We're going to build a six-rotor electric crop-spraying drone for spraying contractors. They fly it all season from farm tracks, run it themselves and pay for every repair, so a bent arm, a dead motor or a broken blade must be changeable at the field edge with hex keys and no soldering. Mid-priced, about 300 a year.

It carries 16 litres and has to hover for 12 minutes with the tank full. Customers already own the batteries: two 22.2 V, 40 Ah packs per aircraft, each 98 x 212 x 94 mm plus a handle at one end, 4.4 kg, swapped by hand between flights. I want at least 3 L/min through the nozzles at 3 bar, and no more than a quarter of a litre left in the tank when flying 10 degrees nose-up. Two people lift it, so 35 kg at most with packs in and the tank empty. In the air, keep it within 2.6 m over the rotor tips. For the van, one person without tools has to get it down to 1.2 m across and 0.8 m high. Leave 140 mm of stubble clearance under the tank and its plumbing. It lives outdoors, wet with rain and chemicals: IP54, -20 to 50 °C. It also has to survive a rough landing with a full tank, say three times its weight on its feet.

We have a sheet laser and press brake, CNC mills and lathes, saws, a tube bender and a small assembly hall. Local firms do casting, extrusion, welding, anodising, plastic and rubber moulding, thermoforming, rotational moulding, 3D printing and circuit boards. Buy in whatever is standard.

## Design

## What 16 litres does to the aircraft

My mass budget is 26.6 kg with packs and an empty tank, so 42.6 kg at take-off. A tally of the parts in aluminium comes nearer to 30 kg. I therefore take 46 kg for thrust and landing.

- Hover: about 75 N per rotor.
- Arm, worst case: 163 N per rotor, at an overspeed of 4,700 rpm.
- Rough landing: 46 × 9.81 × 3 / 4 = 338 N per foot.

## Where the tank, packs and rotors go

| Choice | Taken | Weighed against it | Why that loses |
|---|---|---|---|
| Packing for the van | outer arms fold flat, 135° | arms that come off | power, signal and hose joints are broken on six arms at every trip |
| | | arms that fold down | hinges at 482 mm plus 105 mm of rotor make 1.17 m across, with almost no slack |
| Rotor | 711 mm | 797 mm, the most that 2.6 m allows with the same gap | about 11 % less ideal hover power, but 12 % more bending at the arm's root |
| Packs | in a saddle in the tank's top | behind the tank | 8.8 kg moved 0.33 m aft shifts the empty aircraft's balance by 0.11 m |
| Arm tube | aluminium | carbon fibre | saves about 0.8 kg, which a mid-priced machine can do without |

The motors stand 815 mm from the centre, which leaves 104 mm between neighbouring discs. The tank hangs on two rails. These end in the leg sockets, under four struts that join the arms 234 mm out. Tank and landing loads so reach the arms directly. Neither tank nor legs hang from the 2 mm floor plate, which ties the arms' roots and carries the electronics.

## Arms that fold but don't give

The tube is 35 x 1.5 mm. At the outer root clamp the overspeed case gives 163 N × 0.71 m = 116 N m. Over a section modulus of 1,268 mm³ that is 91 MPa, well under the 240 MPa at which 6061-T6 may yield. A season's vibration isn't in this sum; fatigue at clamps and rivets is still to be worked out. Rivet holes lie at the sides, near the neutral axis.

The hinge sits 482 mm out. The 313 mm blades, laid back along the outer arm, end about 20 mm short of it. Folded, the furthest blade tip is about 526 mm from the centre.

At the fold the moment is 163 × 0.333 = 54 N m. A side latch would pull on one side only and leave part of it to the 9 mm hinge tongue. Instead a threaded sleeve, M48 x 1.5, draws two 46 mm barrels together, so its pull is at least 54 / 0.046 = 1.2 kN. The hinge pin has play in the tongue, so it stays out of the load path. Eight turns free the sleeve, which then slides clear. A conical washer under the pin's head gives the hinge friction, so a folded arm stays put.

## Rotors and motors

| Per rotor | Needed | Given |
|---|---|---|
| Hover torque | 2.6 N m at 3,200 rpm | 3.5 N m continuous |
| Full throttle | 5 N m at 4,400 rpm, for 143 N | 7 N m peak |
| Supply current | 22 A in hover | controller limited to 60 A |

Six rotors give 858 N against 451 N of weight, a margin of 1.9. The stator and magnet ring are bought frameless. I make the base, cap and shaft round them, with two sealed 6901 bearings.

The aluminium cap is at least 0.056 mm tight in the steel ring. Cooling from 20 to -20 °C costs 101 × 11e-6 × 40 = 0.044 mm, so it still grips.

I estimate a blade's pull at overspeed as 2.7 kN. Hub and strap both hold its 6 mm shoulder screw, 15.7 mm apart, so the screw bends by 2.7 kN × (15.7 / 4 − 10.6 / 8) mm = 7 N m. Over 21.2 mm³ that is 330 MPa, under a third of the yield of its 12.9 steel.

## Liquid and leads

The tank's floor funnels to a sump at 18° or more, except for a level seat that carries pump and flow meter. From the sump, hoses run through both to a manifold on each side, then to a nozzle under every rotor. Each bought 110-015 tip passes about 0.59 L/min at 3 bar, so six pass 3.5.

The packs are joined in series for 44.4 V through a 500 A fuse. Hover draws 5,900 / 44.4 = 133 A; six controllers at their limit draw 360 A. Arm leads run inside the tubes. A heat-set coil pays out the 41 mm that a fold takes.

## How the main families are made at 300 a year

| Pieces | Material | Process and what it asks |
|---|---|---|
| Body plates, nozzle plates, hub straps | 6061-T6 | laser; flat outlines |
| Battery plate | 5052-H32 | laser, one bend |
| Arm tubes, skids, braces | 6061-T6 | sawn, jig-drilled |
| Motor mounts, struts, tank clamps | 6063-T6 | extruded; 1,800 mounts a year justify a die, and one section holds tube, controller and motor |
| Fork sockets, sleeves, motor bases, rotor caps | 6061-T6 | turned; all but the sleeves then drilled or milled |
| Tongue sockets | 7075-T6 | turned, milled |
| Root clamps, collars, leg sockets, hubs | 6061-T6 | milled |
| Legs | 6061-T6 | bent at four diameters |
| Tank rails, drop tubes | 6061-T4 | bent more tightly, so a softer temper |
| Blades, nose caps, hose clips | PA6-GF30 | injection moulded; draft |
| Canopy | ASA | vacuum formed; leaning walls |
| Tank | HDPE | rotation moulded; blind bosses for inserts |
| Tank necks | HDPE | turned, spin-welded |
| Tank caps | acetal | turned |
| Motor shafts | stainless 303 | turned, seats ground |

Bought: motor kits, controllers, pump, flow meter, nozzles, bearings, connectors, fittings and fasteners.

## Building it and mending it

Clamps, sockets and power board go on the floor plate. Each arm is finished on the bench, plugged in and pushed home; then come electronics, upper plate, struts, tank, gear, canopy and propellers.

To change an arm, take off the canopy, lift the controller deck, unplug the arm, free its hose, and undo its pinch, root and strut screws. It then pulls out. A motor has four screws, and a phase plug behind the nose cap. A blade has one shoulder screw, and is changed with its mate for balance. Packs lift over a low lip and slide out to the rear once their straps are loose.

## Check against the brief

| Target | Verdict |
|---|---|
| 16 L | to be tested; I estimate 17.8 L to the brim |
| 12 min hover, full | met on paper: 133 A × 0.2 h = 27 of 40 Ah; hover power is to be measured, also in the cold and with worn packs |
| 3 L/min at 3 bar | tips pass 3.5; the pump's flow at that pressure is to be tested |
| 0.25 L left at 10° nose-up | to be tested; estimate 0.13 L |
| 35 kg | met: 26.6 kg budget, about 30 kg by the tally |
| 2.6 m over tips | met: 2.34 m |
| 1.2 x 0.8 m packed | met: about 1.05 m across, 0.69 m high |
| 140 mm clearance | met: 159 mm under the outlet elbow, and still 148 mm with the feet's foam squeezed flat |
| IP54, -20 to 50 °C | missed at the motors: the 8 mm vents in their bases admit IP5X's 1 mm probe, so stators must come potted and magnets coated; the rest, and all finishes and plastics against spray chemicals, to be tested |
| Rough landing | to be tested; a leg alone sees 338 N × 0.173 m / 464 mm³ = 126 MPa; the M4 screws of sockets and struts, which this moment pries at, must be calculated first |
| Field repair with hex keys | met for arm, motor and blade |
| Middle price | not costed; parts, tooling and hours at 300 a year must be added up |

Hand tightening gives the fold perhaps 1 kN. That can't keep the whole face shut under 54 N m, nor even in hover: 75 × 0.333 = 25 N m takes 25 / 0.007 = 3.6 kN on a 46 mm face with a 21 mm bore. So one edge opens slightly in every flight while the sleeve holds. The sleeve needs a hand lever for more pull, and wear there needs a test. Such working can also unscrew the sleeve and let the arm fold in flight. A lock that is safe against this is missed: before release each sleeve must get a catch against turning back, released by hand and proved in the same test. The model doesn't have this catch. Its teeth, spring and seat have still to be worked out. It must hold wherever the sleeve comes to rest, and 0.1 mm of wear along the thread shifts that by 24°. It must also sit on the fork, because the sleeve slides 50 mm along the tongue, and the sleeve's rim there is only 1.9 mm thick over its O-ring.

Weak spots that remain:

- Tubes and sockets are bonded and riveted. A bent tube means at least a new half arm, not just a new tube.
- At 15° nose-up I expect about 0.37 L to stay in the tank.
- The battery plugs are the only isolator, and they lie inside the ring of rotors. This hazard is open: the aircraft must get a cut-off that works from outside the ring.

design.py (build123d, millimetres) builds the pieces and their assembly, and ends with product, the parts list, where each made piece names the folder of its shop programs. Its other words: bodies: what moves as one, the first standing still; joins: how the copies of a body hold; joints: a tree, each at 0 in the pose drawn; stops: copies that meet at the end of a range; cables: drawn only; order: each copy with the way it comes from, and how far; show: about six seconds of the product at work; carries: the load of its use; yearly: how many are made in a year; spec: the ratings, loads, sizes and flows of such a product; drives: what moves each axis; tools: tool points with their payload; balances: it walks, flies, swims or balances; tolerances: datums, sizes and fits that matter, by piece. Part 1 of 4:

FILE: design.py
"""16 litre crop-spraying hexacopter with folding arms."""

import math
from functools import cache

from build123d import *


# ---------------------------------------------------------------- layout
# Arms count anticlockwise from the right-hand one. Heights on an arm and in the body are from the arm's axis.
ARMS = range(6)
ARM_STEP = 60
ARM_Z = 581
MOTOR_R = 815
PROP_ANGLES = (84, -14, 12, 92, -38, 36)
DROP_ANGLES = (0, 105, -103, 0, -66, 72)  # how each drop tube is set, from its arm's direction
SIDES = (1, -1)
CORNERS = ((1, -1), (1, 1), (-1, 1), (-1, -1))
TAP_DRILL = {3: 2.5, 4: 3.3, 5: 4.2}
CLEAR = {3: 3.4, 4: 4.5, 5: 5.5}
PITCH = {3: 0.5, 4: 0.7, 5: 0.8, 6: 1}
KEY_HOLE = 4.1  # an M4 screw in it clocks a tube to a third of a degree
LEAD_IN = 0.4  # the chamfer at the mouth of a bore

# ---------------------------------------------------------------- centre body
PLATE_T = 2
RIM_GAP, RIM_SQUEEZE, RIM_LIP = 2.5, 1.2, (5, 3)  # the foam seal between the lower plate and the canopy's skirt, squeezed by a third
UPPER_PLATE = ((24, -128), (82, -80), (108, -32), (108, 32), (80, 82), (30, 110))  # right half
PLATE_CORNER, HATCH_FLAT = 12, 62
CLAMP_W, CLAMP_H, CLAMP_T, CLAMP_BORE, CLAMP_SCREW_Y = 52, 46, 10, 35.1, 21.5
CLAMP_SLIT, CLAMP_SLIT_Z, CLAMP_WAIST = 2, 9, 21
CLAMP_RS = (69, 100)  # the two clamps of each arm; two short screws in the inner one enter the tube's wall and key it
DECK_Z = CLAMP_H / 2  # the plates' inner faces
POST_AF, BOARD_POST, DECK_POST, DECK_STUD, POST_R = 5.5, 10, 25, 8, 57
POSTS = [(x * round(POST_R * math.sqrt(0.75), 1), y * POST_R / 2) for x, y in CORNERS]
BOARD_T, BOARD_FLAT, BOARD_NOTCH_R, BOARD_NOTCH_W = 3.2, 58, 45, 20
BOARD_Z = BOARD_POST - DECK_Z
BOARD_TOP = BOARD_Z + BOARD_T
XT60_PAD_R, XT60_PITCH, XT60_SIZE, XT30_PAD_R, XT30_SIZE = 29.5, 7.2, (15.5, 16, 8.2), 41, (13, 10, 5.2)
TERMINAL_X, TERMINAL_W, TERMINAL_H, LUG_T, SPRING_WASHER_T = 12.5, 18, 10, 1.5, 1.5
TERMINAL_ROWS, TERMINAL_PITCH, TERMINAL_HOLE = 7, 2.54, 1.5  # its press-fit pins
FC_DECK, FC_SIZE, FC_PAD_T = (108, 66), (46, 72, 16), 3
FC_DECK_Z = BOARD_TOP + DECK_POST
SIGNAL_SIZE, SIGNAL_STEP, SIGNAL_Z = (4, 7, 5), 8, 2.5  # the flight controller's plugs
INLET_Y, INLET_H, INLET_POLE, INLET_EAR, INLET_GASKET, INLET_LUG_TURN = 136, 22, 10, 18, 0.8, 25  # the two battery sockets
PLUG_SIZE, PLUG_ENTRY, LATCH_W, LATCH_Y, LATCH_Z, LATCH_BARB = (34, 16, 30), 11, 8, (9.5, 11), 6, 0.7
FUSE_PITCH, FUSE_T = 50.8, 1.5  # MEGA bolt-down fuse
INLET_X = FUSE_PITCH / 2
# IEC 61076-2 sockets in the floor, M12 for the pump and M8 for the flow meter: place, thread in the plate, flange, length inside, length of the plug's arm
FLOOR_SOCKETS = {12: (104, 16, 20, 15, 29), 8: (84, 10, 13, 11, 22)}
FLOOR_FLANGE_T = 4
PMU_Y, RECEIVER_Y, GNSS_Y = -106, -140, -98  # the compass lies ahead, away from the main leads
BLOCK_W, BLOCK_L, BLOCK_SCREWS = 10, 30, (16, 25)  # the canopy's blocks, measured from their outer end

# ---------------------------------------------------------------- canopy
CANOPY_Z, CANOPY_H, CANOPY_WALL = -27, 103, 1.6
CANOPY_DRAFT = 0.05
# Half the plan, from nose to tail in steps of 15 degrees: radius at the skirt, and how full the shoulder is there.
CANOPY_PLAN = ((171, 2.5), (172, 2.6), (168, 2.7), (163, 2.8), (153, 3), (132, 3.4), (119, 4), (126, 4), (149, 3.9), (180, 3.7), (182, 3.6), (171, 3.6), (166, 3.6))
BROW_RISE, BROW_R, BROW_BLEND = 5, 25, 16  # the raised arch round each front arm
SPINE_ANGLE, SPINE_BLEND, SPINE_FADE, SPINE_STEP = 18, 13, 55, 0.06  # nose and tail are a raised spine, with a hollow on each side that fades into the shoulder
NOTCH_W = 40.4
CANOPY_SCREW_ANGLES, CANOPY_HOLE, EYELET_LIP = (59, 131, -131, -59), 6, 1.5  # from the nose
EYELET_D, EYELET_L, EYELET_FLANGE = 4, 4, 0.4
SEAL_D, SEAL_BORE, SEAL_L, SEAL_FOOT, SEAL_RS = 41.4, 33.8, 16, DECK_Z + 0.5, (108, 166, 166, 108, 157, 157)  # the rubber collar of each arm

# ---------------------------------------------------------------- arms
TUBE_D, TUBE_WALL, TUBE_FIT = 35, 1.5, 35.2
ROOT_END = 62
FOLD_R, FOLD_Y, FOLD_ANGLE = 482, 16, 135
SOCKET_D, FORK_L, TONGUE_L, SOCKET_BORE, BARREL_D, BARREL_L = 39, 66, 69, 21, 46, 11.5
FORK_SEAT, TONGUE_SEAT, FORK_RIVET, TONGUE_RIVET = 26, 26, 48, 38  # from the fold: the rivets, and the tubes' ends
THREAD_D, THREAD_PITCH, THREAD_X = 48, 1.5, (-18, -5.5)  # M48 x 1.5 on the fork
O_RING_D, O_RING_CORD, O_GROOVE_W, O_LAND = 45, 2, 2.7, 2.3  # the ring behind that thread seals the lock and brakes the sleeve
LUG_R, TONGUE_T, FORK_GAP, HINGE_TOP, RELIEF_Y, RELIEF_L, RELIEF_ROUND = 5, 9, 10.1, 7.5, 4, 14.5, 3.2  # the hinge; the fork's upper lug is a thin ear, which gives
FORK_ROOT = round((BARREL_L + BARREL_D / 2 - FOLD_Y) / math.sqrt(2), 2)  # the folded tongue's cone stops on the root of the fork's slot
# The pin is a shoulder screw that slides into the fork. It draws the ear onto the tongue with 2.2 kN, so that the arm folds at 4 to 5 N m and stays where it is put; its shoulder never seats.
HINGE_BORE, HINGE_PIN_D, HINGE_PIN_L, HINGE_THREAD_L, HINGE_HEAD, HINGE_FLOOR = 5, 4.97, 16, 6.5, (8, 2), -8  # f9 in H7, on M4
HINGE_EYE = 5.3  # wide, so that the locked faces bear and not the pin
FRICTION_WASHER = (2 * LUG_R, HINGE_EYE, 0.5)  # one is bonded to each side of the tongue
DISC_D, DISC_BORE, DISC_T, DISC_H = 9, 5.3, 1, 1.08  # the conical washer under the pin's head, as loaded
GUIDE_WALL, GUIDE_LIP, GUIDE_RIM_D, GUIDE_RIM_L, GUIDE_DRAFT, GUIDE_FLAT = 1.2, 0.3, 33.6, 1.5, 0.6, 16.1  # a plastic bush lines each socket for the leads, and passes their plug
RIVET_D, RIVET_HEAD_D, RIVET_TOP = 4, 7.5, 19.1  # the heads lie below the sleeve's way
SLEEVE_D, SLEEVE_NOSE_D, SLEEVE_BORE, SLEEVE_X, SLEEVE_STEP = 52, 46, BARREL_D + 0.1, (-24, 19), 14.5
SLEEVE_THREAD, SLEEVE_RELIEF, SLEEVE_MOUTH_D, SLEEVE_LIP_D = (-17, -6), 2.5, THREAD_D + 0.2, 39.2
SLEEVE_TRAVEL = TONGUE_L - SLEEVE_X[1]
CLIP_D, CLIP_BORE, CLIP_T, CLIP_DROP, CLIP_EYE = 41, 35.3, 6, 36, 7
CLIP_RS = (FOLD_R - FORK_L - CLIP_T / 2, FOLD_R + TONGUE_L + CLIP_T / 2)
COLLAR_R, COLLAR_D, COLLAR_T, COLLAR_FOOT, COLLAR_SCREW_Y = 234, 40, 12, 24, 14
STRUT_W, STRUT_WALL, STRUT_LEG, STRUT_MANIFOLD = 18, 1.5, 37, -55  # along the strut from its middle
STRUT_CELL = 4.8  # between the two webs that carry the screws' pull
STRUT_R = COLLAR_R * math.sqrt(0.75) + COLLAR_SCREW_Y / 2
STRUT_SCREW = COLLAR_R / 2 - COLLAR_SCREW_Y * math.sqrt(0.75)
STRUT_HALF = STRUT_R / math.sqrt(3) - 0.5
STRUT_UNDER = ARM_Z - COLLAR_FOOT - STRUT_W
MANIFOLD_SIZE, MANIFOLD_SCREW, MANIFOLD_STEP = (16, 44, 24), 14, 14

# ---------------------------------------------------------------- motor pod, from the motor's axis
MOUNT_X, MOUNT_W, MOUNT_R, MOUNT_STEP, MOUNT_TOP, MOUNT_BORE = (-52, 44), 58, 20.5, 8, 38, 35.2
CHANNEL_W, CHANNEL_Z, MOUNT_SKIN, MOUNT_SLIT = 37, 20, 1.6, 2
MOUNT_BOLT_XS, POD_Y, MOTOR_SCREW_X, STANDOFF_XS, END_SCREW_Z, TOP_SCREW_Z = (-38, 4), 24.5, 16, (-8, 31), 12, 34
EAR_W, EAR_Z, EAR_SCREW_Z, EAR_SCREW_XS = 16, -28, -23.5, (-36, 20)  # the clamp under the pod
TUBE_END = MOTOR_R + MOUNT_X[1] - 2
LEAD_HOLE_X, LEAD_HOLE_D = -77, 20  # where the leads rise from the tube into the controller
ESC_X, ESC_W, ESC_H, ESC_LUG_T = (-98, 16), 36, 17.6, 2
ESC_LID_T, ESC_SKIRT_Z, ESC_POST_X, ESC_POST_Z = 3, 11, -62, (16, 32)
ESC_PANEL, ESC_SEAM_X, ESC_SUNK = (19, 17), -72, 0.8  # a sunk panel in each flank and in the end of its hood, and the seam behind the hood
PHASE_PLUG_SIZE, PHASE_Z = (9, 22, 8.2), 24.5
NOSE_T, NOSE_BUMP, NOSE_BOSS_D, NOSE_BROW, NOSE_BROW_Z = 2, 9, 34, (40, 15), 27
NOSE_RIB, NOSE_RIB_ZS, NOSE_PANE, NOSE_PANE_STEP = (1.4, 3), (-7, 4), (8, 6, 0.5), 9.5  # two ribs across the boss, and three sunk panes in the brow
MOTOR_D, STATOR_D, STATOR_BORE, STATOR_Z, STATOR_H, TEETH, POLES = 104, 96, 68, 44, 16, 36, 42
STATOR_TOP, STATOR_SEAT, WINDING_END = STATOR_Z + STATOR_H, 67.96, 2  # the seat leaves room for the bond
BASE_D, BASE_T, BASE_TOP, CORE_HOLE_R, CORE_HOLE_D, PHASE_X, PHASE_STEP, PHASE_HOLE = 94, 3, 61, 22.5, 15, 41, 7, 5.5
VENT_R, VENT_D, VENT_ANGLES = 41.5, 8, range(60, 121, 15)  # air enters under the winding, on both sides of the mount
FAN_SLOTS, FAN_D, FAN_R, FAN_H, FAN_TOP, GUTTER_W = 16, 20, 47, 2, 67.5, 6  # a gutter in the cap leads it to the slots above the magnet ring, which fling it out
BEARING_D, BEARING_SEAT, BEARING_W, SHAFT_D, BEARING_ZS = 24, 23.985, 6, 12, (41, 55)  # 6901 in an N7 seat
BELL_Z, BELL_JOINT, BELL_RIM, BELL_TOP, BELL_UNDER, BELL_IRON = 41.5, 65, 69, 71, 64.5, 101
SPIGOT_D, SPIGOT_BORE, SPIGOT_L = 101.09, 96.6, 4.5  # an unbroken hoop, pressed and bonded into the magnet ring, and still tight at -20 C
SHAFT_SEAT, SHAFT_PRESS, SHAFT_HEAD_D, SHAFT_HEAD_T = 11.99, 12.035, 16, 2  # g6, sliding in the bearings, and s6 in the cap
SPACER_D, SPACER_BORE, SPACER_FLANGE_T = 15.5, 12.2, 1.2
WAVE_D, WAVE_T, WAVE_H = 18, 0.2, 0.65  # a wave washer, 1.38 free, preloads both bearings; the limits of the parts, with bearings and circlip under size, leave it 0.44 to 1.16
SPACER_L = BELL_UNDER - BASE_TOP - WAVE_H
HUB_W, HUB_T, HUB_PAD, HUB_LUG, HUB_LUG_X, HUB_POST_D, HUB_SCREW = 22, 6, 12.5, 22, (21, 24), 9, (12, 7)
WASHER_T, SHOULDER_L, STRAP_T = 1, 20, 4  # the strap reaches past the relief under the blade screw's head
SHOULDER_RELIEF_D, SHOULDER_RELIEF_L = 5.64, 2  # ISO 7379
SHOULDER_SINK, SHOULDER_SEAT, STRAP_EYE = 2.7, 6.02, 6.1  # hub and strap both bear on the blade screw's shoulder, and leave the wave washer a gap of 0.7
STRAP_Z = BELL_TOP + HUB_PAD - SHOULDER_SINK + SHOULDER_L - STRAP_T
STANDOFF_L, NOZZLE_PLATE_T, DROP_X = 45, 3, 13
NOZZLE_PLATE_Z = MOUNT_STEP - STANDOFF_L - NOZZLE_PLATE_T
HOLDER_D, HOLDER_L, HOLDER_FLANGE_D, HOLDER_FLANGE_T, HOLDER_COLLAR_D, HOLDER_COLLAR_L, HOLDER_SCREW = 21, 61, 38, 5, 25, 10, 10.5
DROP_D, DROP_WALL, DROP_BEND, DROP_DOWN, DROP_OUT = 16, 1.5, 36, 120, 99
NOZZLE_X, NOZZLE_INLET_Z, NOZZLE_INLET_X, NOZZLE_CAP_Z, VALVE_Z, VALVE_SLOPE, VALVE_L = 75, -25, -36, -83, -45, 30, 35

# ---------------------------------------------------------------- blades
PIVOT_R, BLADE_SWING = 42, 94.9
ROOT_R, ROOT_T, ROOT_NECK = 17, 10.6, 20  # wide and thick enough for twice the pull at overspeed in glass-filled nylon
ROOT_WEB, ROOT_RIB, ROOT_RAMP, ROOT_DRAFT = 6, 4.3, 6, 2  # cored to a web, a boss round the bush and a rim that runs out into the neck
BUSH_D, BUSH_BORE = 14, 6.1  # moulded into the root
# A rotor lifts its share of 45 kg at 3200 rpm and 2.6 N m, and gives 143 N at 4400 rpm and 5 N m, which is full throttle at 44.4 V.
# From the pivot: leading edge, trailing edge, thickness, pitch angle, rise. The section is as stiff in twist as a carbon-filled blade's
BLADE_ROWS = ((13, 16.3, -16.3, 5.8, 0, 0), (21, 16.5, -16.5, 5.8, 0, 0), (33, 17.5, -25, 6, 13, 0), (47, 20, -39, 5.9, 21, 0), (61, 21, -45, 5.7, 21, 0.3),
              (90, 20, -42, 5.4, 19, 1), (140, 18, -35, 4.7, 16, 2), (200, 15, -28, 3.9, 13, 3), (260, 13, -21, 3, 11, 4), (300, 11.5, -17, 2.3, 10, 4.6), (313, 10, -15, 2, 9.5, 5))

# ---------------------------------------------------------------- tank, from the floor
TANK_TOP, TANK_BOTTOM, TANK_WALL, TANK_EDGE = 431, 222, 3, 16
BELT_Z, BELT_FALL = 346, 0.04  # the tank is widest, and its mould parts, in a plane that falls toward the rear
# The core, one edge radius inside the skin: the right half of its plan, with the radius of its nose, at the belt, at the sole and, about the outlet, at the sump
TANK_PLAN, TANK_TAPER = (((146, 225), (146, -202), (84, -279), (0, -293)), 100), 10
TANK_SOLE, SOLE_Z = (((138, 218), (138, -96), (78, -170), (0, -183)), 90), 298  # from here the floor falls to the sump by 18 degrees or more on every side
TANK_SUMP = (((25, 25), (25, -10), (14, -23), (0, -25)), 16)
PUMP_PAD, PUMP_PAD_Y, PUMP_PAD_Z, PUMP_PAD_TAPER = (154, 102), 112, 235, 30  # a level seat for pump and flow meter, which drains into the sump
TANK_BROW, TANK_NOSE, TANK_SNOUT = (-135, TANK_TOP - TANK_EDGE), (-250, 395), (-296, 362)  # its back, from the side
WELL_W, WELL_FRONT, WELL_DEPTH, WELL_DRAFT = 204, -110, 74, 1  # the batteries' saddle is open at the rear, where they slide out and water runs off
WELL_FLOOR = TANK_TOP - WELL_DEPTH
NECK_RUN, NECK_D, NECK_BORE = 74, 90, 76  # the filler stands so far down the nose's slope
NECK_L, NECK_PITCH, NECK_SPIGOT = 24, 3, 6  # both necks are turned and spin-welded on
SUMP_Y, SUMP_D, SUMP_BORE = 10, 48, 32
SUMP_BOTTOM = TANK_BOTTOM - NECK_L
CAP_D, CAP_H, CAP_WALL, CAP_FLUTES, CAP_FLUTE_D, CAP_FLUTE_DEPTH = 98, 22, 3, 12, 20, 1.7
CAP_RELIEF, BREATHER_D, GASKET_T, GASKET_SQUEEZE, NECK_CHAMFER = 5, 6, 3, 1, 2  # foam gaskets, which a hand can squeeze
OUTLET_D, OUTLET_H, OUTLET_FLOOR, OUTLET_FLUTES, G14_D, G14_PITCH = 58, 26, 10, 10, 13.16, 1.337  # with a G1/4 port
INSERT_D, INSERT_KNURL, INSERT_FLANGE, INSERT_HEAD, INSERT_DEPTH = 10, 0.3, 14, 1, 13  # over the knurl, and its depth; in blind bosses, so that no screw opens the wall
INSERT_HOLE, INSERT_HOLE_DEPTH = 9.6, 14.5  # 0.3 to 0.5 under the knurl at any shrinkage, with room below for the melt
FLOAT_HOLE, HANGER_HOLE, WIDE_WASHER = 8.5, 6.2, (15, 5.3, 2)  # the tank's shrinkage scatters by 1%, so what is screwed to it has wide holes, the widest under DIN 7349 washers
BATTERY_SIZE, BATTERY_Y, BATTERY_HANDLE = (98, 212, 94), 20, (92, 36, 14)
TRAY_SIZE, TRAY_SCREW, LIP_W, LIP_H, LIP_BEND = (194, 246), (62, 116), 96, 14, 2
TRAY_Z, BATTERY_PAD = WELL_FLOOR + INSERT_HEAD, (90, 200, 4)
BATTERY_BUFFER, LIP_PAD = (96, 16, 20), (LIP_W, LIP_H - LIP_BEND, 4)
BATTERY_Z = TRAY_Z + PLATE_T + BATTERY_PAD[2]
BATTERY_TOP = BATTERY_Z + BATTERY_SIZE[2]
WEBBING_W, WEBBING_T, WEBBING_Y = 38, 1.5, 32
PUMP_AT, PUMP_SCREW, PUMP_FOOT, PUMP_PORT = (33, 120), (34, 33), 3, (40, 62, -24)
METER_AT, METER_SCREW_X, METER_DROP = (-48, 110), 19, 17
UNDER_TANK = PUMP_PAD_Z - INSERT_HEAD

# ---------------------------------------------------------------- landing gear, from the floor
LEG_D, LEG_WALL, LEG_BEND, LEG_KNEE_Z, LEG_END_Y = 20, 2, 80, 443, 188
GEAR_WALL = 1.5  # of skids, braces and rails
LEG_X = STRUT_R * math.sqrt(0.75) - STRUT_LEG / 2
LEG_Y = STRUT_R / 2 + STRUT_LEG * math.sqrt(0.75)
FOAM_D, FOAM_TOP, FOAM_END_Y = 42, 134, 207
LEG_HEEL = (303, 372, FOAM_D / 2)
SEAT_H, SEAT_DEPTH, SEAT_EAR_T, SEAT_EAR_Y, SEAT_BOLT_Z, SEAT_RAIL, SEAT_X, SEAT_W = 34, 28, 10, 19, -18, 21, (-31, 13), 26  # the legs' sockets
LEG_TOP = STRUT_UNDER - SEAT_H + SEAT_DEPTH
SKID_D, COUPLING_D, COUPLING_L = 18, 26, 36
BRACE_D, BRACE_Z, TEE_D, TEE_X, TEE_SEAT, TEE_BOLT = 16, 238, 20, (5, 36), 23, 29.5
TEE_HOLE, SADDLE_D, SADDLE_T = 4.2, 12, 1.5  # a saddle washer spreads the tee screw's pull over the leg
RAIL_D, RAIL_BEND, RAIL_CLAMP_Y, RAIL_CLAMP_L, RAIL_CLAMP_H, RAIL_SCREWS, HANGER_Y = 14, 35, 72, 36, 10.5, (-18, 12), 12
RAIL_X, RAIL_Y, RAIL_Z = LEG_X - SEAT_RAIL * math.sqrt(0.75), LEG_Y - SEAT_RAIL / 2, TANK_TOP + INSERT_HEAD + RAIL_CLAMP_H
TIE_RUNS, KNEE_RUN = (58, 150, 260), 89  # from a rear leg's top: where the pump's leads are tied to it, and the middle of its knee

UP = (Align.CENTER, Align.CENTER, Align.MIN)
DOWN = (Align.CENTER, Align.CENTER, Align.MAX)


def sin(degrees):
    return math.sin(math.radians(degrees))


def cos(degrees):
    return math.cos(math.radians(degrees))


def tan(degrees):
    return math.tan(math.radians(degrees))


def faired(rows, x):
    """The row at x, on curves that pass through all rows and never overshoot them."""
    rates = [[(v - u) / (b[0] - a[0]) for u, v in zip(a, b)] for a, b in zip(rows, rows[1:])]
    slopes = [rates[0], *([2 * p * q / (p + q) if p * q > 0 else 0 for p, q in zip(a, b)] for a, b in zip(rates, rates[1:])), rates[-1]]
    k = max(0, min(len(rows) - 2, sum(row[0] <= x for row in rows) - 1))
    h = rows[k + 1][0] - rows[k][0]
    t = (x - rows[k][0]) / h
    return [(1 + 2 * t) * (1 - t) ** 2 * a + t * (1 - t) ** 2 * h * p + t * t * (3 - 2 * t) * b + t * t * (t - 1) * h * q
            for a, b, p, q in zip(rows[k], rows[k + 1], slopes[k], slopes[k + 1])]


def polar(radius, angle):
    return radius * cos(angle), radius * sin(angle)


def both_sides(half):
    """An outline from its right half."""
    return [*half, *((-x, y) for x, y in reversed(half))]


def section(points, plane=Plane.XZ):
    """The half section (radius, height) of a turned piece."""
    with BuildSketch(plane) as sketch:
        with BuildLine():
            Polyline(*points, close=True)
        make_face()
    return sketch.sketch


def hole(at, along, d, depth, **more):
    return {"at": list(at), "along": list(along), "d": d, "depth": depth, **more}


def tapped(at, along, size, thread, depth=None):
    """A tapped hole; the drill goes three pitches deeper than the thread."""
    return hole(at, along, TAP_DRILL[size], depth or thread + 3 * PITCH[size], tap=size, tap_depth=thread)


def drills(holes):
    """What a table of holes takes away: each with its drill's point, and its thread at the major diameter."""
    tools = []
    for h in holes:
        r, major, thread = h.get("ream", h["d"]) / 2, h.get("tap", 0) / 2, min(h.get("tap_depth", 0), h["depth"])
        side = [(major, 0), (major, thread), (r, thread)] if major else [(r, 0)]
        points = dict.fromkeys([(0, 0), *side, (r, h["depth"]), (0, h["depth"] + 0.6 * r)])
        tools.append(Plane(h["at"], z_dir=h["along"]) * Solid.revolve(section(list(points)).face(), 360, Axis.Z))
    return tools


def lead_in(at, along, d):
    """The chamfer at the mouth of a bore."""
    return Solid.make_cone(d / 2 + LEAD_IN, d / 2 - LEAD_IN, 2 * LEAD_IN, Plane(at, z_dir=along))


def across(x, width, d, z=0, **more):
    """A hole straight through a round piece, along y."""
    return hole((x, width / 2, z), (0, -1, 0), d, width + 1, **more)


def rivet_holes(centre, way, d):
    """For two rivets that face each other across a round piece; a drill's point makes the seat of each head."""
    centre, way = Vector(centre), Vector(way)
    return [hole(centre + way * d / 2, -way, RIVET_D + 0.1, d + 1), *(hole(centre + way * side * d / 2, way * -side, RIVET_HEAD_D, d / 2 - RIVET_TOP) for side in SIDES)]


def pipe(path, d, bore):
    """A tube along a path."""
    with BuildSketch(Plane(path @ 0, z_dir=path % 0)) as ring:
        Circle(d / 2)
        Circle(bore / 2, mode=Mode.SUBTRACT)
    return Solid.sweep(ring.sketch.face(), path)


ALONG_X = Plane((0, 0, 0), x_dir=(0, 1, 0), z_dir=(1, 0, 0))  # a piece drawn flat, stood up across an arm
LATHE_X = Plane((0, 0, 0), x_dir=(0, 1, 0), z_dir=(0, 0, -1))  # (radius, x) of a piece that is turned about x


# ================================================================ canopy
def blend(past, width):
    """Falls smoothly from 1 to 0 over that width."""
    return (1 + cos(180 * min(max(past / width, 0), 1))) / 2


def canopy_skin(angle, rise):
    """A point of the canopy's outside: angle from the nose, rise from 0 at the skirt to 1 at the crown."""
    off = abs((angle + 180) % 360 - 180)
    rows = [(15 * k, *CANOPY_PLAN[12 - abs(12 - abs(k))]) for k in range(-1, 14)]
    _, radius, full = faired(rows, off)
    z = CANOPY_Z + CANOPY_H * rise
    radius += (135 - radius) * max(rise, 0) ** 6 * 0.5  # the waist fades toward the crown
    radius *= (1 - max(rise, 0) ** full) ** (1 / full) * (1 - CANOPY_DRAFT * rise)
    beside = min(off, 180 - off) - SPINE_ANGLE
    radius *= 1 - SPINE_STEP * (1 - blend(beside, SPINE_BLEND)) * blend(beside - SPINE_BLEND, SPINE_FADE) * (1 - blend(rise - 0.3, 0.5))
    from_arm = math.hypot(radius * sin(off - ARM_STEP / 2), max(z, 0)) if off < 90 else 99
    radius += BROW_RISE * blend(from_arm - BROW_R, BROW_BLEND)
    return Vector(radius * sin(angle), -radius * cos(angle), z)


def canopy_point(angle, rise, depth):
    """The same point, depth below the skin."""
    normal = (canopy_skin(angle + 1, rise) - canopy_skin(angle - 1, rise)).cross(canopy_skin(angle, rise + 0.001) - canopy_skin(angle, rise - 0.001))
    return canopy_skin(angle, rise) - normal.normalized() * depth


@cache
def canopy_body(depth):
    """All that lies depth or more below the skin, from a little under the skirt."""
    rises = (-0.1, 0.02, 0.14, 0.26, 0.38, 0.5, 0.61, 0.71, 0.8, 0.87, 0.925, 0.962, 0.985, 0.997)
    rings = [[canopy_point(angle, rise, depth) for angle in range(180, 540, 3)] for rise in rises]
    for k in (0, -1):
        level = sum(p.Z for p in rings[k]) / len(rings[k])
        rings[k] = [Vector(p.X, p.Y, level) for p in rings[k]]
    return Solid.make_loft([Wire([Edge.make_spline(ring, periodic=True, parameters=list(range(len(ring) + 1)))]) for ring in rings])


def canopy_screw_plane(angle):
    """Where a screw passes through the middle of the skirt's wall: z points level and outward, y up."""
    rise = (BLOCK_W / 2 - DECK_Z - CANOPY_Z) / CANOPY_H
    along = canopy_skin(angle + 1, rise) - canopy_skin(angle - 1, rise)
    out = along.cross(Vector(0, 0, 1)).normalized()
    return Plane(canopy_skin(angle, rise) - out * CANOPY_WALL / 2, x_dir=along, z_dir=out)


@cache
def make_canopy():
    with BuildPart() as canopy:
        add(canopy_body(0))
        add(canopy_body(CANOPY_WALL), mode=Mode.SUBTRACT)
        split(bisect_by=Plane.XY.offset(CANOPY_Z))
        for arm in ARMS:  # a notch for each arm, open at the skirt
            with BuildSketch(Plane.YZ.rotated((0, 0, ARM_STEP * arm)).offset(80)):
                with Locations((0, -NOTCH_W / 2)):
                    SlotCenterToCenter(NOTCH_W, NOTCH_W, rotation=90)
            extrude(amount=130, mode=Mode.SUBTRACT)
        for angle in CANOPY_SCREW_ANGLES:
            with Locations(canopy_screw_plane(angle)):
                Cylinder(CANOPY_HOLE / 2, 10, mode=Mode.SUBTRACT)
    return canopy.part


# ================================================================ propeller
BLADE_STATIONS = [BLADE_ROWS[0][0] + (BLADE_ROWS[-1][0] - BLADE_ROWS[0][0]) * (k / 27) ** 1.4 for k in range(28)]


def blade_edges(x, hand):
    """The aerofoil at x from the pivot: a curved back and a nearly flat face, both from leading to trailing edge."""
    _, lead, trail, thick, pitch, rise = faired(BLADE_ROWS, x)
    back = 0.5 + 0.45 * min(pitch / 9, 1)  # the share of the thickness above the chord
    edges = []
    for share in (back, back - 1):
        points = []
        for turn in range(0, 181, 20):
            y = trail + (lead - trail) * (1 + cos(turn)) / 2
            points.append((x, hand * y, rise + y * tan(pitch) + share * thick * sin(turn) * (0.94 + 0.32 * cos(turn))))
        edges.append(Edge.make_spline(points, parameters=list(range(len(points)))))
    return edges


@cache
def blade_root(bore):
    with BuildPart() as root:
        with BuildSketch():
            Circle(ROOT_R)
            Rectangle(ROOT_NECK, 2 * ROOT_R, align=(Align.MIN, Align.CENTER))
        extrude(amount=ROOT_T / 2, taper=ROOT_DRAFT)
        with BuildSketch(Plane.XZ):
            Polygon((ROOT_RAMP, ROOT_T / 2), (ROOT_NECK, ROOT_WEB / 2), (ROOT_NECK, ROOT_T / 2), align=None)
        extrude(amount=ROOT_R, both=True, mode=Mode.SUBTRACT)
        with BuildSketch(Plane.XY.offset(ROOT_WEB / 2)), Locations((ROOT_NECK, 0)):
            SlotCenterToCenter(2 * ROOT_NECK, 2 * (ROOT_R - ROOT_RIB))
        extrude(amount=ROOT_T / 2, taper=-ROOT_DRAFT, mode=Mode.SUBTRACT)
        with BuildSketch():
            Circle(BUSH_D / 2 + ROOT_RIB)
        extrude(amount=ROOT_T / 2, taper=ROOT_DRAFT)
        mirror(about=Plane.XY)
        Hole(bore / 2)
    return root.part


@cache
def make_blade(hand):
    """hand 1 turns anticlockwise seen from above, -1 clockwise. The two blades of a rotor are paired by their moment, to 0.02 g m."""
    with BuildPart() as blade:
        add(blade_root(BUSH_D))
        add(Solid.make_loft([Wire(blade_edges(x, hand)) for x in BLADE_STATIONS]))
    return blade.part


def make_blade_bush():
    """Its outside is knurled for the melt."""
    return make_ring(BUSH_D, BUSH_BORE, ROOT_T)


# ================================================================ tank
TANK_HANGERS = [(x * (RAIL_X + RAIL_SCREWS[0]), y * RAIL_CLAMP_Y + side * HANGER_Y, TANK_TOP) for x, y in CORNERS for side in SIDES]
TANK_TRAY = [(x * TRAY_SCREW[0], BATTERY_Y + y * TRAY_SCREW[1], WELL_FLOOR) for x, y in CORNERS]
TANK_UNDER = [*((PUMP_AT[0] + x * PUMP_SCREW[0], PUMP_AT[1] + y * PUMP_SCREW[1], PUMP_PAD_Z) for x, y in CORNERS), *((METER_AT[0] + x * METER_SCREW_X, METER_AT[1], PUMP_PAD_Z) for x in SIDES)]
TANK_INSERTS = [*(Pos(place) for place in TANK_HANGERS + TANK_TRAY), *(Pos(place) * Rot(180, 0, 0) for place in TANK_UNDER)]


BELT = Plane((0, 0, BELT_Z), x_dir=(1, 0, 0), z_dir=(0, BELT_FALL, 1))


def tank_plan(half, nose_r):
    with BuildSketch() as plan:
        Polygon(*reversed(dict.fromkeys(both_sides(half))), align=None)
        fillet(plan.vertices().sort_by(Axis.Y)[:-2], nose_r)
    return plan.sketch


@cache
def tank_core():
    belt, rear = BELT * tank_plan(*TANK_PLAN), -TANK_SNOUT[0]
    with BuildPart() as core:
        extrude(belt, amount=TANK_TOP - BELT_Z, taper=TANK_TAPER)
        loft([belt, Pos(0, 0, SOLE_Z) * tank_plan(*TANK_SOLE), Pos(0, SUMP_Y, TANK_BOTTOM + TANK_EDGE) * tank_plan(*TANK_SUMP)], ruled=True)
        with BuildSketch(Plane.YZ):
            with BuildLine():
                back = Polyline(TANK_SNOUT, (TANK_SNOUT[0], TANK_BOTTOM), (rear, TANK_BOTTOM), (rear, TANK_BROW[1]), TANK_BROW, TANK_NOSE)
                TangentArc(TANK_NOSE, TANK_SNOUT, tangent=back % 1)
            make_face()
        extrude(amount=rear, both=True, mode=Mode.INTERSECT)
        with BuildPart(mode=Mode.SUBTRACT) as well:
            with BuildSketch(Plane.XY.offset(WELL_FLOOR - TANK_EDGE)), Locations((0, WELL_FRONT - TANK_EDGE)):
                RectangleRounded(WELL_W + 2 * TANK_EDGE, 2 * BATTERY_SIZE[1], 10 + TANK_EDGE, align=(Align.CENTER, Align.MIN))
            extrude(amount=WELL_DEPTH + 10, taper=-WELL_DRAFT)
            fillet(well.edges().group_by(Axis.Z)[0], 4 + TANK_EDGE)
    return core.part


@cache
def tank_body(depth):
    """The closed tank as it leaves the mould, depth below its skin; pins in the mould make a blind boss for each insert."""
    with BuildPart() as boss:
        Cylinder(INSERT_HOLE / 2 + depth, INSERT_HOLE_DEPTH + depth, align=DOWN)
        if depth:
            fillet(boss.edges().sort_by(Axis.Z)[0], depth)
    with BuildPart() as pad:
        with BuildSketch(Plane.XY.offset(PUMP_PAD_Z + TANK_EDGE)), Locations((0, PUMP_PAD_Y)):
            Rectangle(*PUMP_PAD)
        extrude(amount=SOLE_Z - PUMP_PAD_Z - TANK_EDGE, taper=-PUMP_PAD_TAPER)
        offset(amount=TANK_EDGE - depth)
    with BuildPart() as body:
        add(tank_core())
        offset(amount=TANK_EDGE - depth)
        add(pad.part)
        with Locations(*TANK_INSERTS):
            add(boss.part, mode=Mode.SUBTRACT)
    return body.part


BROW, NOSE = Vector(0, *TANK_BROW), Vector(0, *TANK_NOSE)
NOSE_SLOPE = (BROW - NOSE).get_angle(Vector(0, 1, 0))
FILLER = Pos(BROW) * Rot(NOSE_SLOPE, 0, 0) * Pos(0, -NECK_RUN, TANK_EDGE)  # on the tank's skin
TANK_HOLES = [hole((0, SUMP_Y, TANK_BOTTOM), (0, 0, 1), SUMP_BORE + NECK_SPIGOT, 6)]


@cache
def make_tank():
    with BuildPart() as tank:
        add(tank_body(0))
        add(tank_body(TANK_WALL), mode=Mode.SUBTRACT)
        with Locations(FILLER):
            Cylinder((NECK_BORE + NECK_SPIGOT) / 2, 2 * TANK_WALL, align=DOWN, mode=Mode.SUBTRACT)
        add(drills(TANK_HOLES), mode=Mode.SUBTRACT)
    return tank.part


def neck_outside(d, bore):
    """From the gasket's seat at z = 0 down the thread to the spigot that enters the tank's wall."""
    spigot = (bore + NECK_SPIGOT) / 2 - 0.05
    return [(d / 2 - 1.5, 0), (d / 2, -1.5), (d / 2, -NECK_L), (spigot, -NECK_L), (spigot, -NECK_L - TANK_WALL)]


def neck_inside(bore):
    """The chamfer leaves a narrow land for the gasket."""
    return [(bore / 2 + NECK_CHAMFER, 0), (bore / 2, -NECK_CHAMFER), (bore / 2, -NECK_L - TANK_WALL)]


@cache
def make_neck(d, bore):
    with BuildPart() as neck:
        revolve(section([*neck_outside(d, bore), *reversed(neck_inside(bore))]), Axis.Z)
    return neck.part


CAP_OUTSIDE = [(CAP_D / 2 - 1.5, CAP_WALL), (CAP_D / 2, CAP_WALL - 1.5), (CAP_D / 2, CAP_WALL - CAP_H)]
CAP_FLUTE_R = (CAP_D + CAP_FLUTE_D) / 2 - CAP_FLUTE_DEPTH


def cap_inside(d, depth):
    """A cap's thread from its rim, and the relief next to the face that presses on the gasket."""
    return [(d / 2, depth), (d / 2, math.copysign(CAP_RELIEF, depth)), (d / 2 + 0.3, math.copysign(CAP_RELIEF, depth)), (d / 2 + 0.3, 0)]


@cache
def make_filler_cap():
    """z = 0 is the face that presses on the gasket."""
    with BuildPart() as cap:
        revolve(section([(BREATHER_D / 2, CAP_WALL), *CAP_OUTSIDE, *cap_inside(NECK_D, CAP_WALL - CAP_H), (BREATHER_D / 2, 0)]), Axis.Z)
        with PolarLocations(CAP_FLUTE_R, CAP_FLUTES):
            Hole(CAP_FLUTE_D / 2)
    return cap.part


OUTLET_OUTSIDE = [(OUTLET_D / 2 - 1, -OUTLET_FLOOR), (OUTLET_D / 2, 1 - OUTLET_FLOOR), (OUTLET_D / 2, OUTLET_H - OUTLET_FLOOR)]
OUTLET_FLUTE_R = (OUTLET_D + CAP_FLUTE_D) / 2 - CAP_FLUTE_DEPTH


@cache
def make_outlet_cap():
    """z = 0 is the face that presses on the gasket."""
    with BuildPart() as cap:
        revolve(section([*OUTLET_OUTSIDE, *cap_inside(SUMP_D, OUTLET_H - OUTLET_FLOOR), (G14_D / 2, 0), (G14_D / 2, -OUTLET_FLOOR)]), Axis.Z)
        with PolarLocations(OUTLET_FLUTE_R, OUTLET_FLUTES):
            Hole(CAP_FLUTE_D / 2)
    return cap.part


@cache
def make_ring(d, bore, height):
    """A gasket, washer, spacer or length of tube, standing on z = 0."""
    with BuildPart() as ring:
        with BuildSketch():
            Circle(d / 2)
            Circle(bore / 2, mode=Mode.SUBTRACT)
        extrude(amount=height)
    return ring.part


def make_filler_gasket():
    return make_ring(NECK_D - 0.4, NECK_BORE, GASKET_T)


def make_outlet_gasket():
    return make_ring(SUMP_D, SUMP_BORE, GASKET_T)


LIP_Y = (BATTERY_SIZE[1] + 1) / 2 + LIP_PAD[2] - LIP_BEND  # where the lip's bend begins


def battery_plate_flat(tab):
    """The flat of the plate, with so much of the tab that is bent up behind the packs."""
    root = LIP_Y - PLATE_T
    with BuildSketch() as outline:
        RectangleRounded(*TRAY_SIZE, 10)
        with Locations((0, root)):
            Rectangle(LIP_W + 3 * PLATE_T, TRAY_SIZE[1], align=(Align.CENTER, Align.MIN), mode=Mode.SUBTRACT)
            Rectangle(LIP_W, PLATE_T + tab, align=(Align.CENTER, Align.MIN))
        with GridLocations(2 * TRAY_SCREW[0], 2 * TRAY_SCREW[1], 2, 2):
            Circle(FLOAT_HOLE / 2, mode=Mode.SUBTRACT)
        for side in SIDES:
            with Locations(*((side * 48, y) for y in range(-80, 81, 20))):
                SlotOverall(70, 9, rotation=side * 20, mode=Mode.SUBTRACT)
    return outline.sketch


@cache
def make_battery_plate():
    with BuildPart() as plate:
        extrude(battery_plate_flat(0), amount=PLATE_T)
        with BuildSketch(Plane.YZ):
            with Locations((LIP_Y, PLATE_T + LIP_BEND)):
                Circle(LIP_BEND + PLATE_T)
                Circle(LIP_BEND, mode=Mode.SUBTRACT)
                Rectangle(LIP_H, LIP_H, align=(Align.MIN, Align.MAX), mode=Mode.INTERSECT)
            with Locations((LIP_Y + LIP_BEND, PLATE_T + LIP_BEND)):
                Rectangle(PLATE_T, LIP_H - LIP_BEND, align=Align.MIN)
        extrude(amount=LIP_W / 2, both=True)
    return plate.part


@cache
def make_foam_block(x, y, z):
    with BuildPart() as block:
        with BuildSketch():
            RectangleRounded(x, y, 4)
        extrude(amount=z)
    return block.part


def make_battery_pad():
    return make_foam_block(*BATTERY_PAD)


def make_battery_buffer():
    """Stops the packs at the front."""
    return make_foam_block(*BATTERY_BUFFER)


def make_lip_pad():
    """Keeps the packs off the metal of the plate's lip."""
    return make_foam_block(*LIP_PAD)


def rail_clamp_outline():
    """It stops 0.5 short of the rail's middle, so that the screws draw the halves onto the rail."""
    with BuildSketch() as outline:
        with Locations((sum(RAIL_SCREWS) / 2, -0.5)):
            RectangleRounded(RAIL_SCREWS[1] - RAIL_SCREWS[0] + 12, RAIL_CLAMP_H - 0.5, 1, align=(Align.CENTER, Align.MAX))
        Circle(RAIL_D / 2, mode=Mode.SUBTRACT)
    return outline.sketch


def rail_clamp_holes(lower):
    inner, outer = RAIL_SCREWS
    return [*(hole((inner, -RAIL_CLAMP_H, side * HANGER_Y), (0, 1, 0), HANGER_HOLE, RAIL_CLAMP_H + 1) for side in SIDES),
            tapped((outer, -RAIL_CLAMP_H, 0), (0, 1, 0), 5, RAIL_CLAMP_H + 1.5) if lower else hole((outer, -RAIL_CLAMP_H, 0), (0, 1, 0), CLEAR[5], RAIL_CLAMP_H + 1)]


@cache
def make_tank_clamp(lower):
    """One of the two halves that hang the tank from a rail."""
    with BuildPart() as half:
        extrude(rail_clamp_outline(), amount=RAIL_CLAMP_L / 2, both=True)
        add(drills(rail_clamp_holes(lower)), mode=Mode.SUBTRACT)
    return half.part


# ================================================================ centre body
def on_arm(arm, x, y):
    return x * cos(ARM_STEP * arm) - y * sin(ARM_STEP * arm), x * sin(ARM_STEP * arm) + y * cos(ARM_STEP * arm)


CLAMP_SCREWS = {side: [on_arm(arm, r, side * CLAMP_SCREW_Y) for arm in ARMS for r in CLAMP_RS] for side in SIDES}
ROOT_SCREWS = [on_arm(arm, CLAMP_RS[0], 0) for arm in ARMS]
BLOCK_PLANES = [canopy_screw_plane(angle).offset(-CANOPY_WALL / 2 - EYELET_LIP) for angle in CANOPY_SCREW_ANGLES]
BLOCK_POINTS = [tuple(plane.offset(-back).origin)[:2] for plane in BLOCK_PLANES for back in BLOCK_SCREWS]
INLET_SCREWS = [(side * INLET_X + ear * INLET_EAR, INLET_Y) for side in SIDES for ear in SIDES]
INLET_PLACES = [Pos(side * INLET_X, INLET_Y) * Rot(0, 0, -90 * side) for side in SIDES]  # the poles lie fore and aft, the latch outward


@cache
def inside_skirt(gap):
    """The outline that keeps this gap to the canopy's skirt, level with the lower plate."""
    points = [tuple(canopy_point(angle, (-DECK_Z - PLATE_T - CANOPY_Z) / CANOPY_H, CANOPY_WALL + gap))[:2] for angle in range(0, 363, 3)]
    with BuildSketch() as outline:
        with BuildLine():
            for k in range(0, len(points) - 1, 2):
                ThreePointArc(*points[k:k + 3])
        make_face()
    return outline.sketch


def plug_way(play):
    """The outline of a battery plug and its latch."""
    with BuildSketch() as outline:
        RectangleRounded(PLUG_SIZE[0] + 2 * play, PLUG_SIZE[1] + 2 * play, 2 + play)
        Rectangle(LATCH_W + 1 + 2 * play, LATCH_Y[1] + 0.1 + 2 * play, align=(Align.CENTER, Align.MIN))
    return outline.sketch


@cache
def make_lower_plate():
    with BuildPart() as plate:
        with BuildSketch():
            add(inside_skirt(RIM_GAP))
            with Locations(*CLAMP_SCREWS[1], *ROOT_SCREWS, *CLAMP_SCREWS[-1]):
                Circle(CLEAR[4] / 2, mode=Mode.SUBTRACT)
            with Locations(*POSTS, *BLOCK_POINTS, *INLET_SCREWS):
                Circle(CLEAR[3] / 2, mode=Mode.SUBTRACT)
            with Locations(*INLET_PLACES):
                add(plug_way(0.5), mode=Mode.SUBTRACT)
            for y, d, *_ in FLOOR_SOCKETS.values():
                with Locations((0, y)):
                    Circle(d / 2 + 0.1, mode=Mode.SUBTRACT)
        extrude(amount=PLATE_T)
    return plate.part


@cache
def make_upper_plate():
    with BuildPart() as plate:
        with BuildSketch() as flat:
            Polygon(*both_sides(UPPER_PLATE), align=None)
            RegularPolygon(HATCH_FLAT, 6, major_radius=False, rotation=30, mode=Mode.SUBTRACT)  # deck and board come out through it
            fillet(flat.vertices(), PLATE_CORNER)
            with Locations(*CLAMP_SCREWS[1], *ROOT_SCREWS, *CLAMP_SCREWS[-1]):
                Circle(CLEAR[4] / 2, mode=Mode.SUBTRACT)
        extrude(amount=PLATE_T)
    return plate.part


def root_clamp_outline():
    with BuildSketch() as outline:
        RectangleRounded(CLAMP_W, CLAMP_H, 1.5)
        with Locations((-CLAMP_WAIST - 10, 0)):
            Circle(10, mode=Mode.SUBTRACT)
    return outline.sketch


CLAMP_HOLES = [*(tapped((side * CLAMP_SCREW_Y, -DECK_Z, 0), (0, 1, 0), 4, 9.5) for side in SIDES), tapped((-CLAMP_SCREW_Y, DECK_Z, 0), (0, -1, 0), 4, 9.5),
               hole((CLAMP_SCREW_Y, DECK_Z, 0), (0, -1, 0), CLEAR[4], DECK_Z - CLAMP_SLIT_Z), tapped((CLAMP_SCREW_Y, DECK_Z, 0), (0, -1, 0), 4, 24.5),
               *(tapped((0, side * DECK_Z, 0), (0, -side, 0), 4, 8) for side in SIDES)]


@cache
def make_root_clamp():
    with BuildPart() as clamp:
        extrude(root_clamp_outline(), amount=CLAMP_T / 2, both=True)
        Hole(CLAMP_BORE / 2)
        add([lead_in((0, 0, side * CLAMP_T / 2), (0, 0, -side), CLAMP_BORE) for side in SIDES], mode=Mode.SUBTRACT)
        with Locations((CLAMP_W / 2, CLAMP_SLIT_Z)):
            Box(CLAMP_W, CLAMP_SLIT, CLAMP_T, mode=Mode.SUBTRACT)
        add(drills(CLAMP_HOLES), mode=Mode.SUBTRACT)
    return clamp.part


BLOCK_HOLES = [tapped((0, 0, 0), (0, 0, -1), 3, 8), *(tapped((0, -BLOCK_W / 2, -back), (0, 1, 0), 3, BLOCK_W + 1) for back in BLOCK_SCREWS)]


@cache
def make_canopy_block():
    with BuildPart() as block:
        Box(BLOCK_W, BLOCK_W, BLOCK_L, align=DOWN)
        add(drills(BLOCK_HOLES), mode=Mode.SUBTRACT)
    return block.part

@cache
def make_power_board():
    with BuildPart() as board:
        with BuildSketch() as flat:
            RegularPolygon(BOARD_FLAT, 6, major_radius=False, rotation=30)
            with PolarLocations(BOARD_NOTCH_R, len(ARMS)):  # a bay for each motor plug
                Rectangle(BOARD_FLAT, BOARD_NOTCH_W, align=(Align.MIN, Align.CENTER), mode=Mode.SUBTRACT)
            fillet(flat.vertices(), 2)
            with Locations(*POSTS):
                Circle(1.6, mode=Mode.SUBTRACT)
            with PolarLocations(XT60_PAD_R, len(ARMS)), GridLocations(0, XT60_PITCH, 1, 2):
                Circle(1.35, mode=Mode.SUBTRACT)
            with GridLocations(5, 2 * XT30_PAD_R, 2, 2):
                Circle(0.95, mode=Mode.SUBTRACT)
            with GridLocations(2 * TERMINAL_X, 0, 2, 1), GridLocations(TERMINAL_PITCH, TERMINAL_PITCH, TERMINAL_ROWS, TERMINAL_ROWS):  # the terminals' pins
                Circle(TERMINAL_HOLE / 2, mode=Mode.SUBTRACT)
        extrude(amount=BOARD_T)
    return board.part


@cache
def make_controller_deck():
    with BuildPart() as deck:
        with BuildSketch():
            RectangleRounded(*FC_DECK, 5)
            with Locations(*POSTS):
                Circle(CLEAR[3] / 2, mode=Mode.SUBTRACT)
            with GridLocations(72, 0, 2, 1):
                RectangleRounded(20, 42, 5, mode=Mode.SUBTRACT)  # for the leads from the board
        extrude(amount=PLATE_T)
    return deck.part


@cache
def make_controller_pad():
    with BuildPart() as pad:
        with BuildSketch():
            RectangleRounded(FC_SIZE[0] - 4, FC_DECK[1] - 6, 4)
        extrude(amount=FC_PAD_T)
    return pad.part


def arm_seal_section():
    with BuildSketch() as profile:
        Circle(SEAL_D / 2)
        Rectangle(SEAL_D, SEAL_FOOT, align=(Align.CENTER, Align.MAX))
        Circle(SEAL_BORE / 2, mode=Mode.SUBTRACT)
    return profile.sketch


@cache
def make_arm_seal():
    """Moulded; fills the canopy's notch round the tube and stands on the lower plate; drawn before it is squeezed."""
    with BuildPart() as seal:
        extrude(arm_seal_section(), amount=SEAL_L)
    return seal.part


# ================================================================ arms; x counts from the middle of the aircraft
INNER_TUBE = (ROOT_END, FOLD_R - FORK_SEAT)
INNER_TUBE_HOLES = [hole((CLAMP_RS[0], 0, TUBE_D / 2), (0, 0, -1), KEY_HOLE, TUBE_D + 1), *(across(x, TUBE_D, RIVET_D + 0.1) for x in (COLLAR_R, FOLD_R - FORK_RIVET))]
OUTER_TUBE = (FOLD_R + TONGUE_SEAT, TUBE_END)
OUTER_TUBE_HOLES = [across(FOLD_R + TONGUE_RIVET, TUBE_D, RIVET_D + 0.1), *(across(MOTOR_R + x, TUBE_D, KEY_HOLE) for x in MOUNT_BOLT_XS),
                    hole((MOTOR_R + LEAD_HOLE_X, 0, TUBE_D / 2), (0, 0, -1), LEAD_HOLE_D, 8)]


def straight_tube(d, wall, ends, holes=()):
    with BuildPart() as tube:
        with BuildSketch(Plane.YZ.offset(ends[0])):
            Circle(d / 2)
            Circle(d / 2 - wall, mode=Mode.SUBTRACT)
        extrude(amount=ends[1] - ends[0])
        if holes:
            add(drills(holes), mode=Mode.SUBTRACT)
    return tube.part


@cache
def make_inner_tube():
    return straight_tube(TUBE_D, TUBE_WALL, INNER_TUBE, INNER_TUBE_HOLES)


@cache
def make_outer_tube():
    return straight_tube(TUBE_D, TUBE_WALL, OUTER_TUBE, OUTER_TUBE_HOLES)


# The fold's pieces count x from the faces that meet there. Their profiles are (radius, x), from the tube's end to the hinge.
def socket_inside(length, seat, way):
    """The tube's seat, and a cone down to the bore; the tube's end shuts the rim of the lead bush in."""
    r, rim = TUBE_FIT / 2, GUIDE_RIM_D / 2
    return [(radius, way * x) for radius, x in ((r + 0.5, length), (r, length - 0.5), (r, seat), (rim, seat), (rim, seat - GUIDE_RIM_L), (SOCKET_BORE / 2, SOCKET_THROAT))]


SOCKET_THROAT = RELIEF_L + 1.5
FORK_INSIDE, TONGUE_INSIDE = socket_inside(FORK_L, FORK_SEAT, -1), socket_inside(TONGUE_L, TONGUE_SEAT, 1)
O_GROOVE = (THREAD_X[0] - O_GROOVE_W, THREAD_X[0])  # also the thread's run-out
FORK_SHANK = [(SOCKET_D / 2 - 0.5, -FORK_L), (SOCKET_D / 2, 0.5 - FORK_L), (SOCKET_D / 2, O_GROOVE[0] - O_LAND), (THREAD_D / 2, O_GROOVE[0] - O_LAND)]
FORK_BARREL = [(THREAD_D / 2, THREAD_X[1]), (BARREL_D / 2, THREAD_X[1] + 1), (BARREL_D / 2, LUG_R)]
TONGUE_SHANK = [(SOCKET_D / 2 - 0.5, TONGUE_L), (SOCKET_D / 2, TONGUE_L - 0.5), (SOCKET_D / 2, BARREL_L + (BARREL_D - SOCKET_D) / 2), (BARREL_D / 2, BARREL_L)]
HINGE_AT = (0, FOLD_Y, HINGE_TOP)
FORK_HOLES = [*rivet_holes((-FORK_RIVET, 0, 0), (0, 1, 0), SOCKET_D), hole(HINGE_AT, (0, 0, -1), HINGE_BORE - 0.2, HINGE_TOP - HINGE_FLOOR, ream=HINGE_BORE),
              tapped(HINGE_AT, (0, 0, -1), 4, HINGE_TOP + BARREL_D / 2 - 3, HINGE_TOP + BARREL_D / 2)]
TONGUE_HOLES = [*rivet_holes((TONGUE_RIVET, 0, 0), (0, 1, 0), SOCKET_D), hole((0, FOLD_Y, TONGUE_T / 2), (0, 0, -1), HINGE_EYE, TONGUE_T + 1)]


def beside_lug(way):
    """All that is cut away past a socket's end face, round its lug; way is the way the lug points."""
    with BuildSketch() as waste:
        with Locations((way * LUG_R, 0)):
            Rectangle(2 * LUG_R, SLEEVE_D)
        with Locations((0, FOLD_Y)):
            Circle(LUG_R, mode=Mode.SUBTRACT)
    return waste.sketch


def lug_reliefs(x, half_width, sides):
    """What is milled away above or below a lug, as it stands at x."""
    with BuildSketch(Plane.YZ.offset(x)) as reliefs:
        with Locations(*((RELIEF_Y + BARREL_D / 2, side * (half_width + BARREL_D / 2)) for side in sides)):
            RectangleRounded(BARREL_D, BARREL_D, RELIEF_ROUND)
    return reliefs.sketch


@cache
def make_fork_socket():
    with BuildPart() as socket:
        revolve(section([*FORK_SHANK, *FORK_BARREL, (SOCKET_BORE / 2, LUG_R), *reversed(FORK_INSIDE)], LATHE_X), Axis.X)
        revolve(section([*((O_RING_D / 2, x) for x in O_GROOVE), *((SLEEVE_D / 2, x) for x in reversed(O_GROOVE))], LATHE_X), Axis.X, mode=Mode.SUBTRACT)
        extrude(beside_lug(1), amount=SLEEVE_D / 2, both=True, mode=Mode.SUBTRACT)
        with Locations((-FORK_ROOT, 0)):
            Box(SLEEVE_D, SLEEVE_D, FORK_GAP, align=(Align.MIN, Align.MIN, Align.CENTER), mode=Mode.SUBTRACT)
        extrude(lug_reliefs(-FORK_ROOT, HINGE_TOP, [1]), amount=FORK_ROOT + LUG_R, mode=Mode.SUBTRACT)
        with BuildSketch(Plane.XZ):  # the slot's lead-in
            Polygon((0, 0), (LUG_R - LEAD_IN, -FORK_GAP / 2), *((LUG_R + 1, side * (FORK_GAP / 2 + LEAD_IN + 1)) for side in (-1, 1)), (LUG_R - LEAD_IN, FORK_GAP / 2), align=None)
        extrude(amount=-SLEEVE_D / 2, mode=Mode.SUBTRACT)
        add(drills(FORK_HOLES), mode=Mode.SUBTRACT)
    return socket.part


@cache
def make_tongue_socket():
    with BuildPart() as socket:
        revolve(section([*TONGUE_SHANK, (BARREL_D / 2, -LUG_R), (SOCKET_BORE / 2, -LUG_R), *reversed(TONGUE_INSIDE)], LATHE_X), Axis.X)
        extrude(beside_lug(-1), amount=SLEEVE_D / 2, both=True, mode=Mode.SUBTRACT)
        extrude(lug_reliefs(RELIEF_L, TONGUE_T / 2, SIDES), amount=-RELIEF_L - LUG_R, mode=Mode.SUBTRACT)  # room for the fork
        add(drills(TONGUE_HOLES), mode=Mode.SUBTRACT)
    return socket.part


GUIDE_R, GUIDE_RIM_R, GUIDE_END = SOCKET_BORE / 2 - 0.05, GUIDE_RIM_D / 2 - 0.15, FORK_SEAT - 0.1
GUIDE_NOSE = (GUIDE_R - SOCKET_THROAT * tan(GUIDE_DRAFT), GUIDE_LIP + GUIDE_WALL / 2)
GUIDE_OUTSIDE = [GUIDE_NOSE, (GUIDE_R, SOCKET_THROAT), (GUIDE_RIM_R, FORK_SEAT - GUIDE_RIM_L), (GUIDE_RIM_R, GUIDE_END)]
GUIDE_INSIDE = [(GUIDE_NOSE[0] - GUIDE_WALL, GUIDE_NOSE[1]), (GUIDE_R - GUIDE_WALL, SOCKET_THROAT + 0.5), (GUIDE_RIM_R - 1.4, GUIDE_END)]


@cache
def make_lead_bush():
    """z counts from the socket's face. Its round lip and its bell mouth keep the leads off the metal."""
    with BuildPart() as bush:
        with BuildSketch(Plane.XZ):
            with BuildLine():
                Polyline(*GUIDE_OUTSIDE, GUIDE_INSIDE[-1])
                FilletPolyline(*GUIDE_INSIDE, radius=6)
                ThreePointArc(GUIDE_NOSE, (GUIDE_NOSE[0] - GUIDE_WALL / 2, GUIDE_LIP), GUIDE_INSIDE[0])
            make_face()
        revolve(axis=Axis.Z)
        split(bisect_by=Plane.YZ.offset(GUIDE_FLAT), keep=Keep.BOTTOM)  # room for what is left of the gate
    return bush.part


SLEEVE_OUTSIDE = [(SLEEVE_NOSE_D / 2 - 0.5, SLEEVE_X[1]), (SLEEVE_NOSE_D / 2, SLEEVE_X[1] - 0.5), (SLEEVE_NOSE_D / 2, SLEEVE_STEP), (SLEEVE_D / 2 - 1, SLEEVE_STEP),
                  (SLEEVE_D / 2, SLEEVE_STEP - 1), (SLEEVE_D / 2, SLEEVE_X[0] + 0.5), (SLEEVE_D / 2 - 0.5, SLEEVE_X[0])]
SLEEVE_MOUTH = [(SLEEVE_MOUTH_D / 2 + 0.7, SLEEVE_X[0]), (SLEEVE_MOUTH_D / 2, SLEEVE_X[0] + 2), (SLEEVE_MOUTH_D / 2, SLEEVE_THREAD[0])]
SLEEVE_GROOVE = (SLEEVE_THREAD[1], SLEEVE_THREAD[1] + SLEEVE_RELIEF)
SLEEVE_SEAT = [*((d / 2, BARREL_L + (BARREL_D - d) / 2) for d in (SLEEVE_BORE, SLEEVE_LIP_D)), (SLEEVE_LIP_D / 2, SLEEVE_X[1])]


@cache
def make_lock_sleeve():
    """A union nut: it screws onto the fork, and its cone draws the tongue's face hard against the fork's. Its grip has a fine knurl."""
    thread = [(THREAD_D / 2, x) for x in SLEEVE_THREAD]
    relief = [*((SLEEVE_MOUTH_D / 2, x) for x in SLEEVE_GROOVE), (SLEEVE_BORE / 2, SLEEVE_GROOVE[1])]
    with BuildPart() as sleeve:
        revolve(section([*SLEEVE_OUTSIDE, *SLEEVE_MOUTH, *thread, *relief, *SLEEVE_SEAT], LATHE_X), Axis.X)
    return sleeve.part


@cache
def make_hose_clip():
    with BuildPart() as clip:
        with BuildSketch():
            Circle(CLIP_D / 2)
            Rectangle(3.5, CLIP_DROP, align=(Align.CENTER, Align.MAX))
            with Locations((0, -CLIP_DROP)):
                Circle(CLIP_EYE / 2 + 2.5)
        extrude(amount=CLIP_T / 2, both=True, taper=1.5)
        Hole(CLIP_BORE / 2)
        with Locations((0, -CLIP_DROP)):
            Hole(CLIP_EYE / 2)
    return clip.part


def strut_collar_outline():
    with BuildSketch() as outline:
        Circle(COLLAR_D / 2)
        Rectangle(COLLAR_D, COLLAR_FOOT, align=(Align.CENTER, Align.MAX))
        fillet(outline.vertices().group_by(Axis.Y)[0], 1.5)
    return outline.sketch
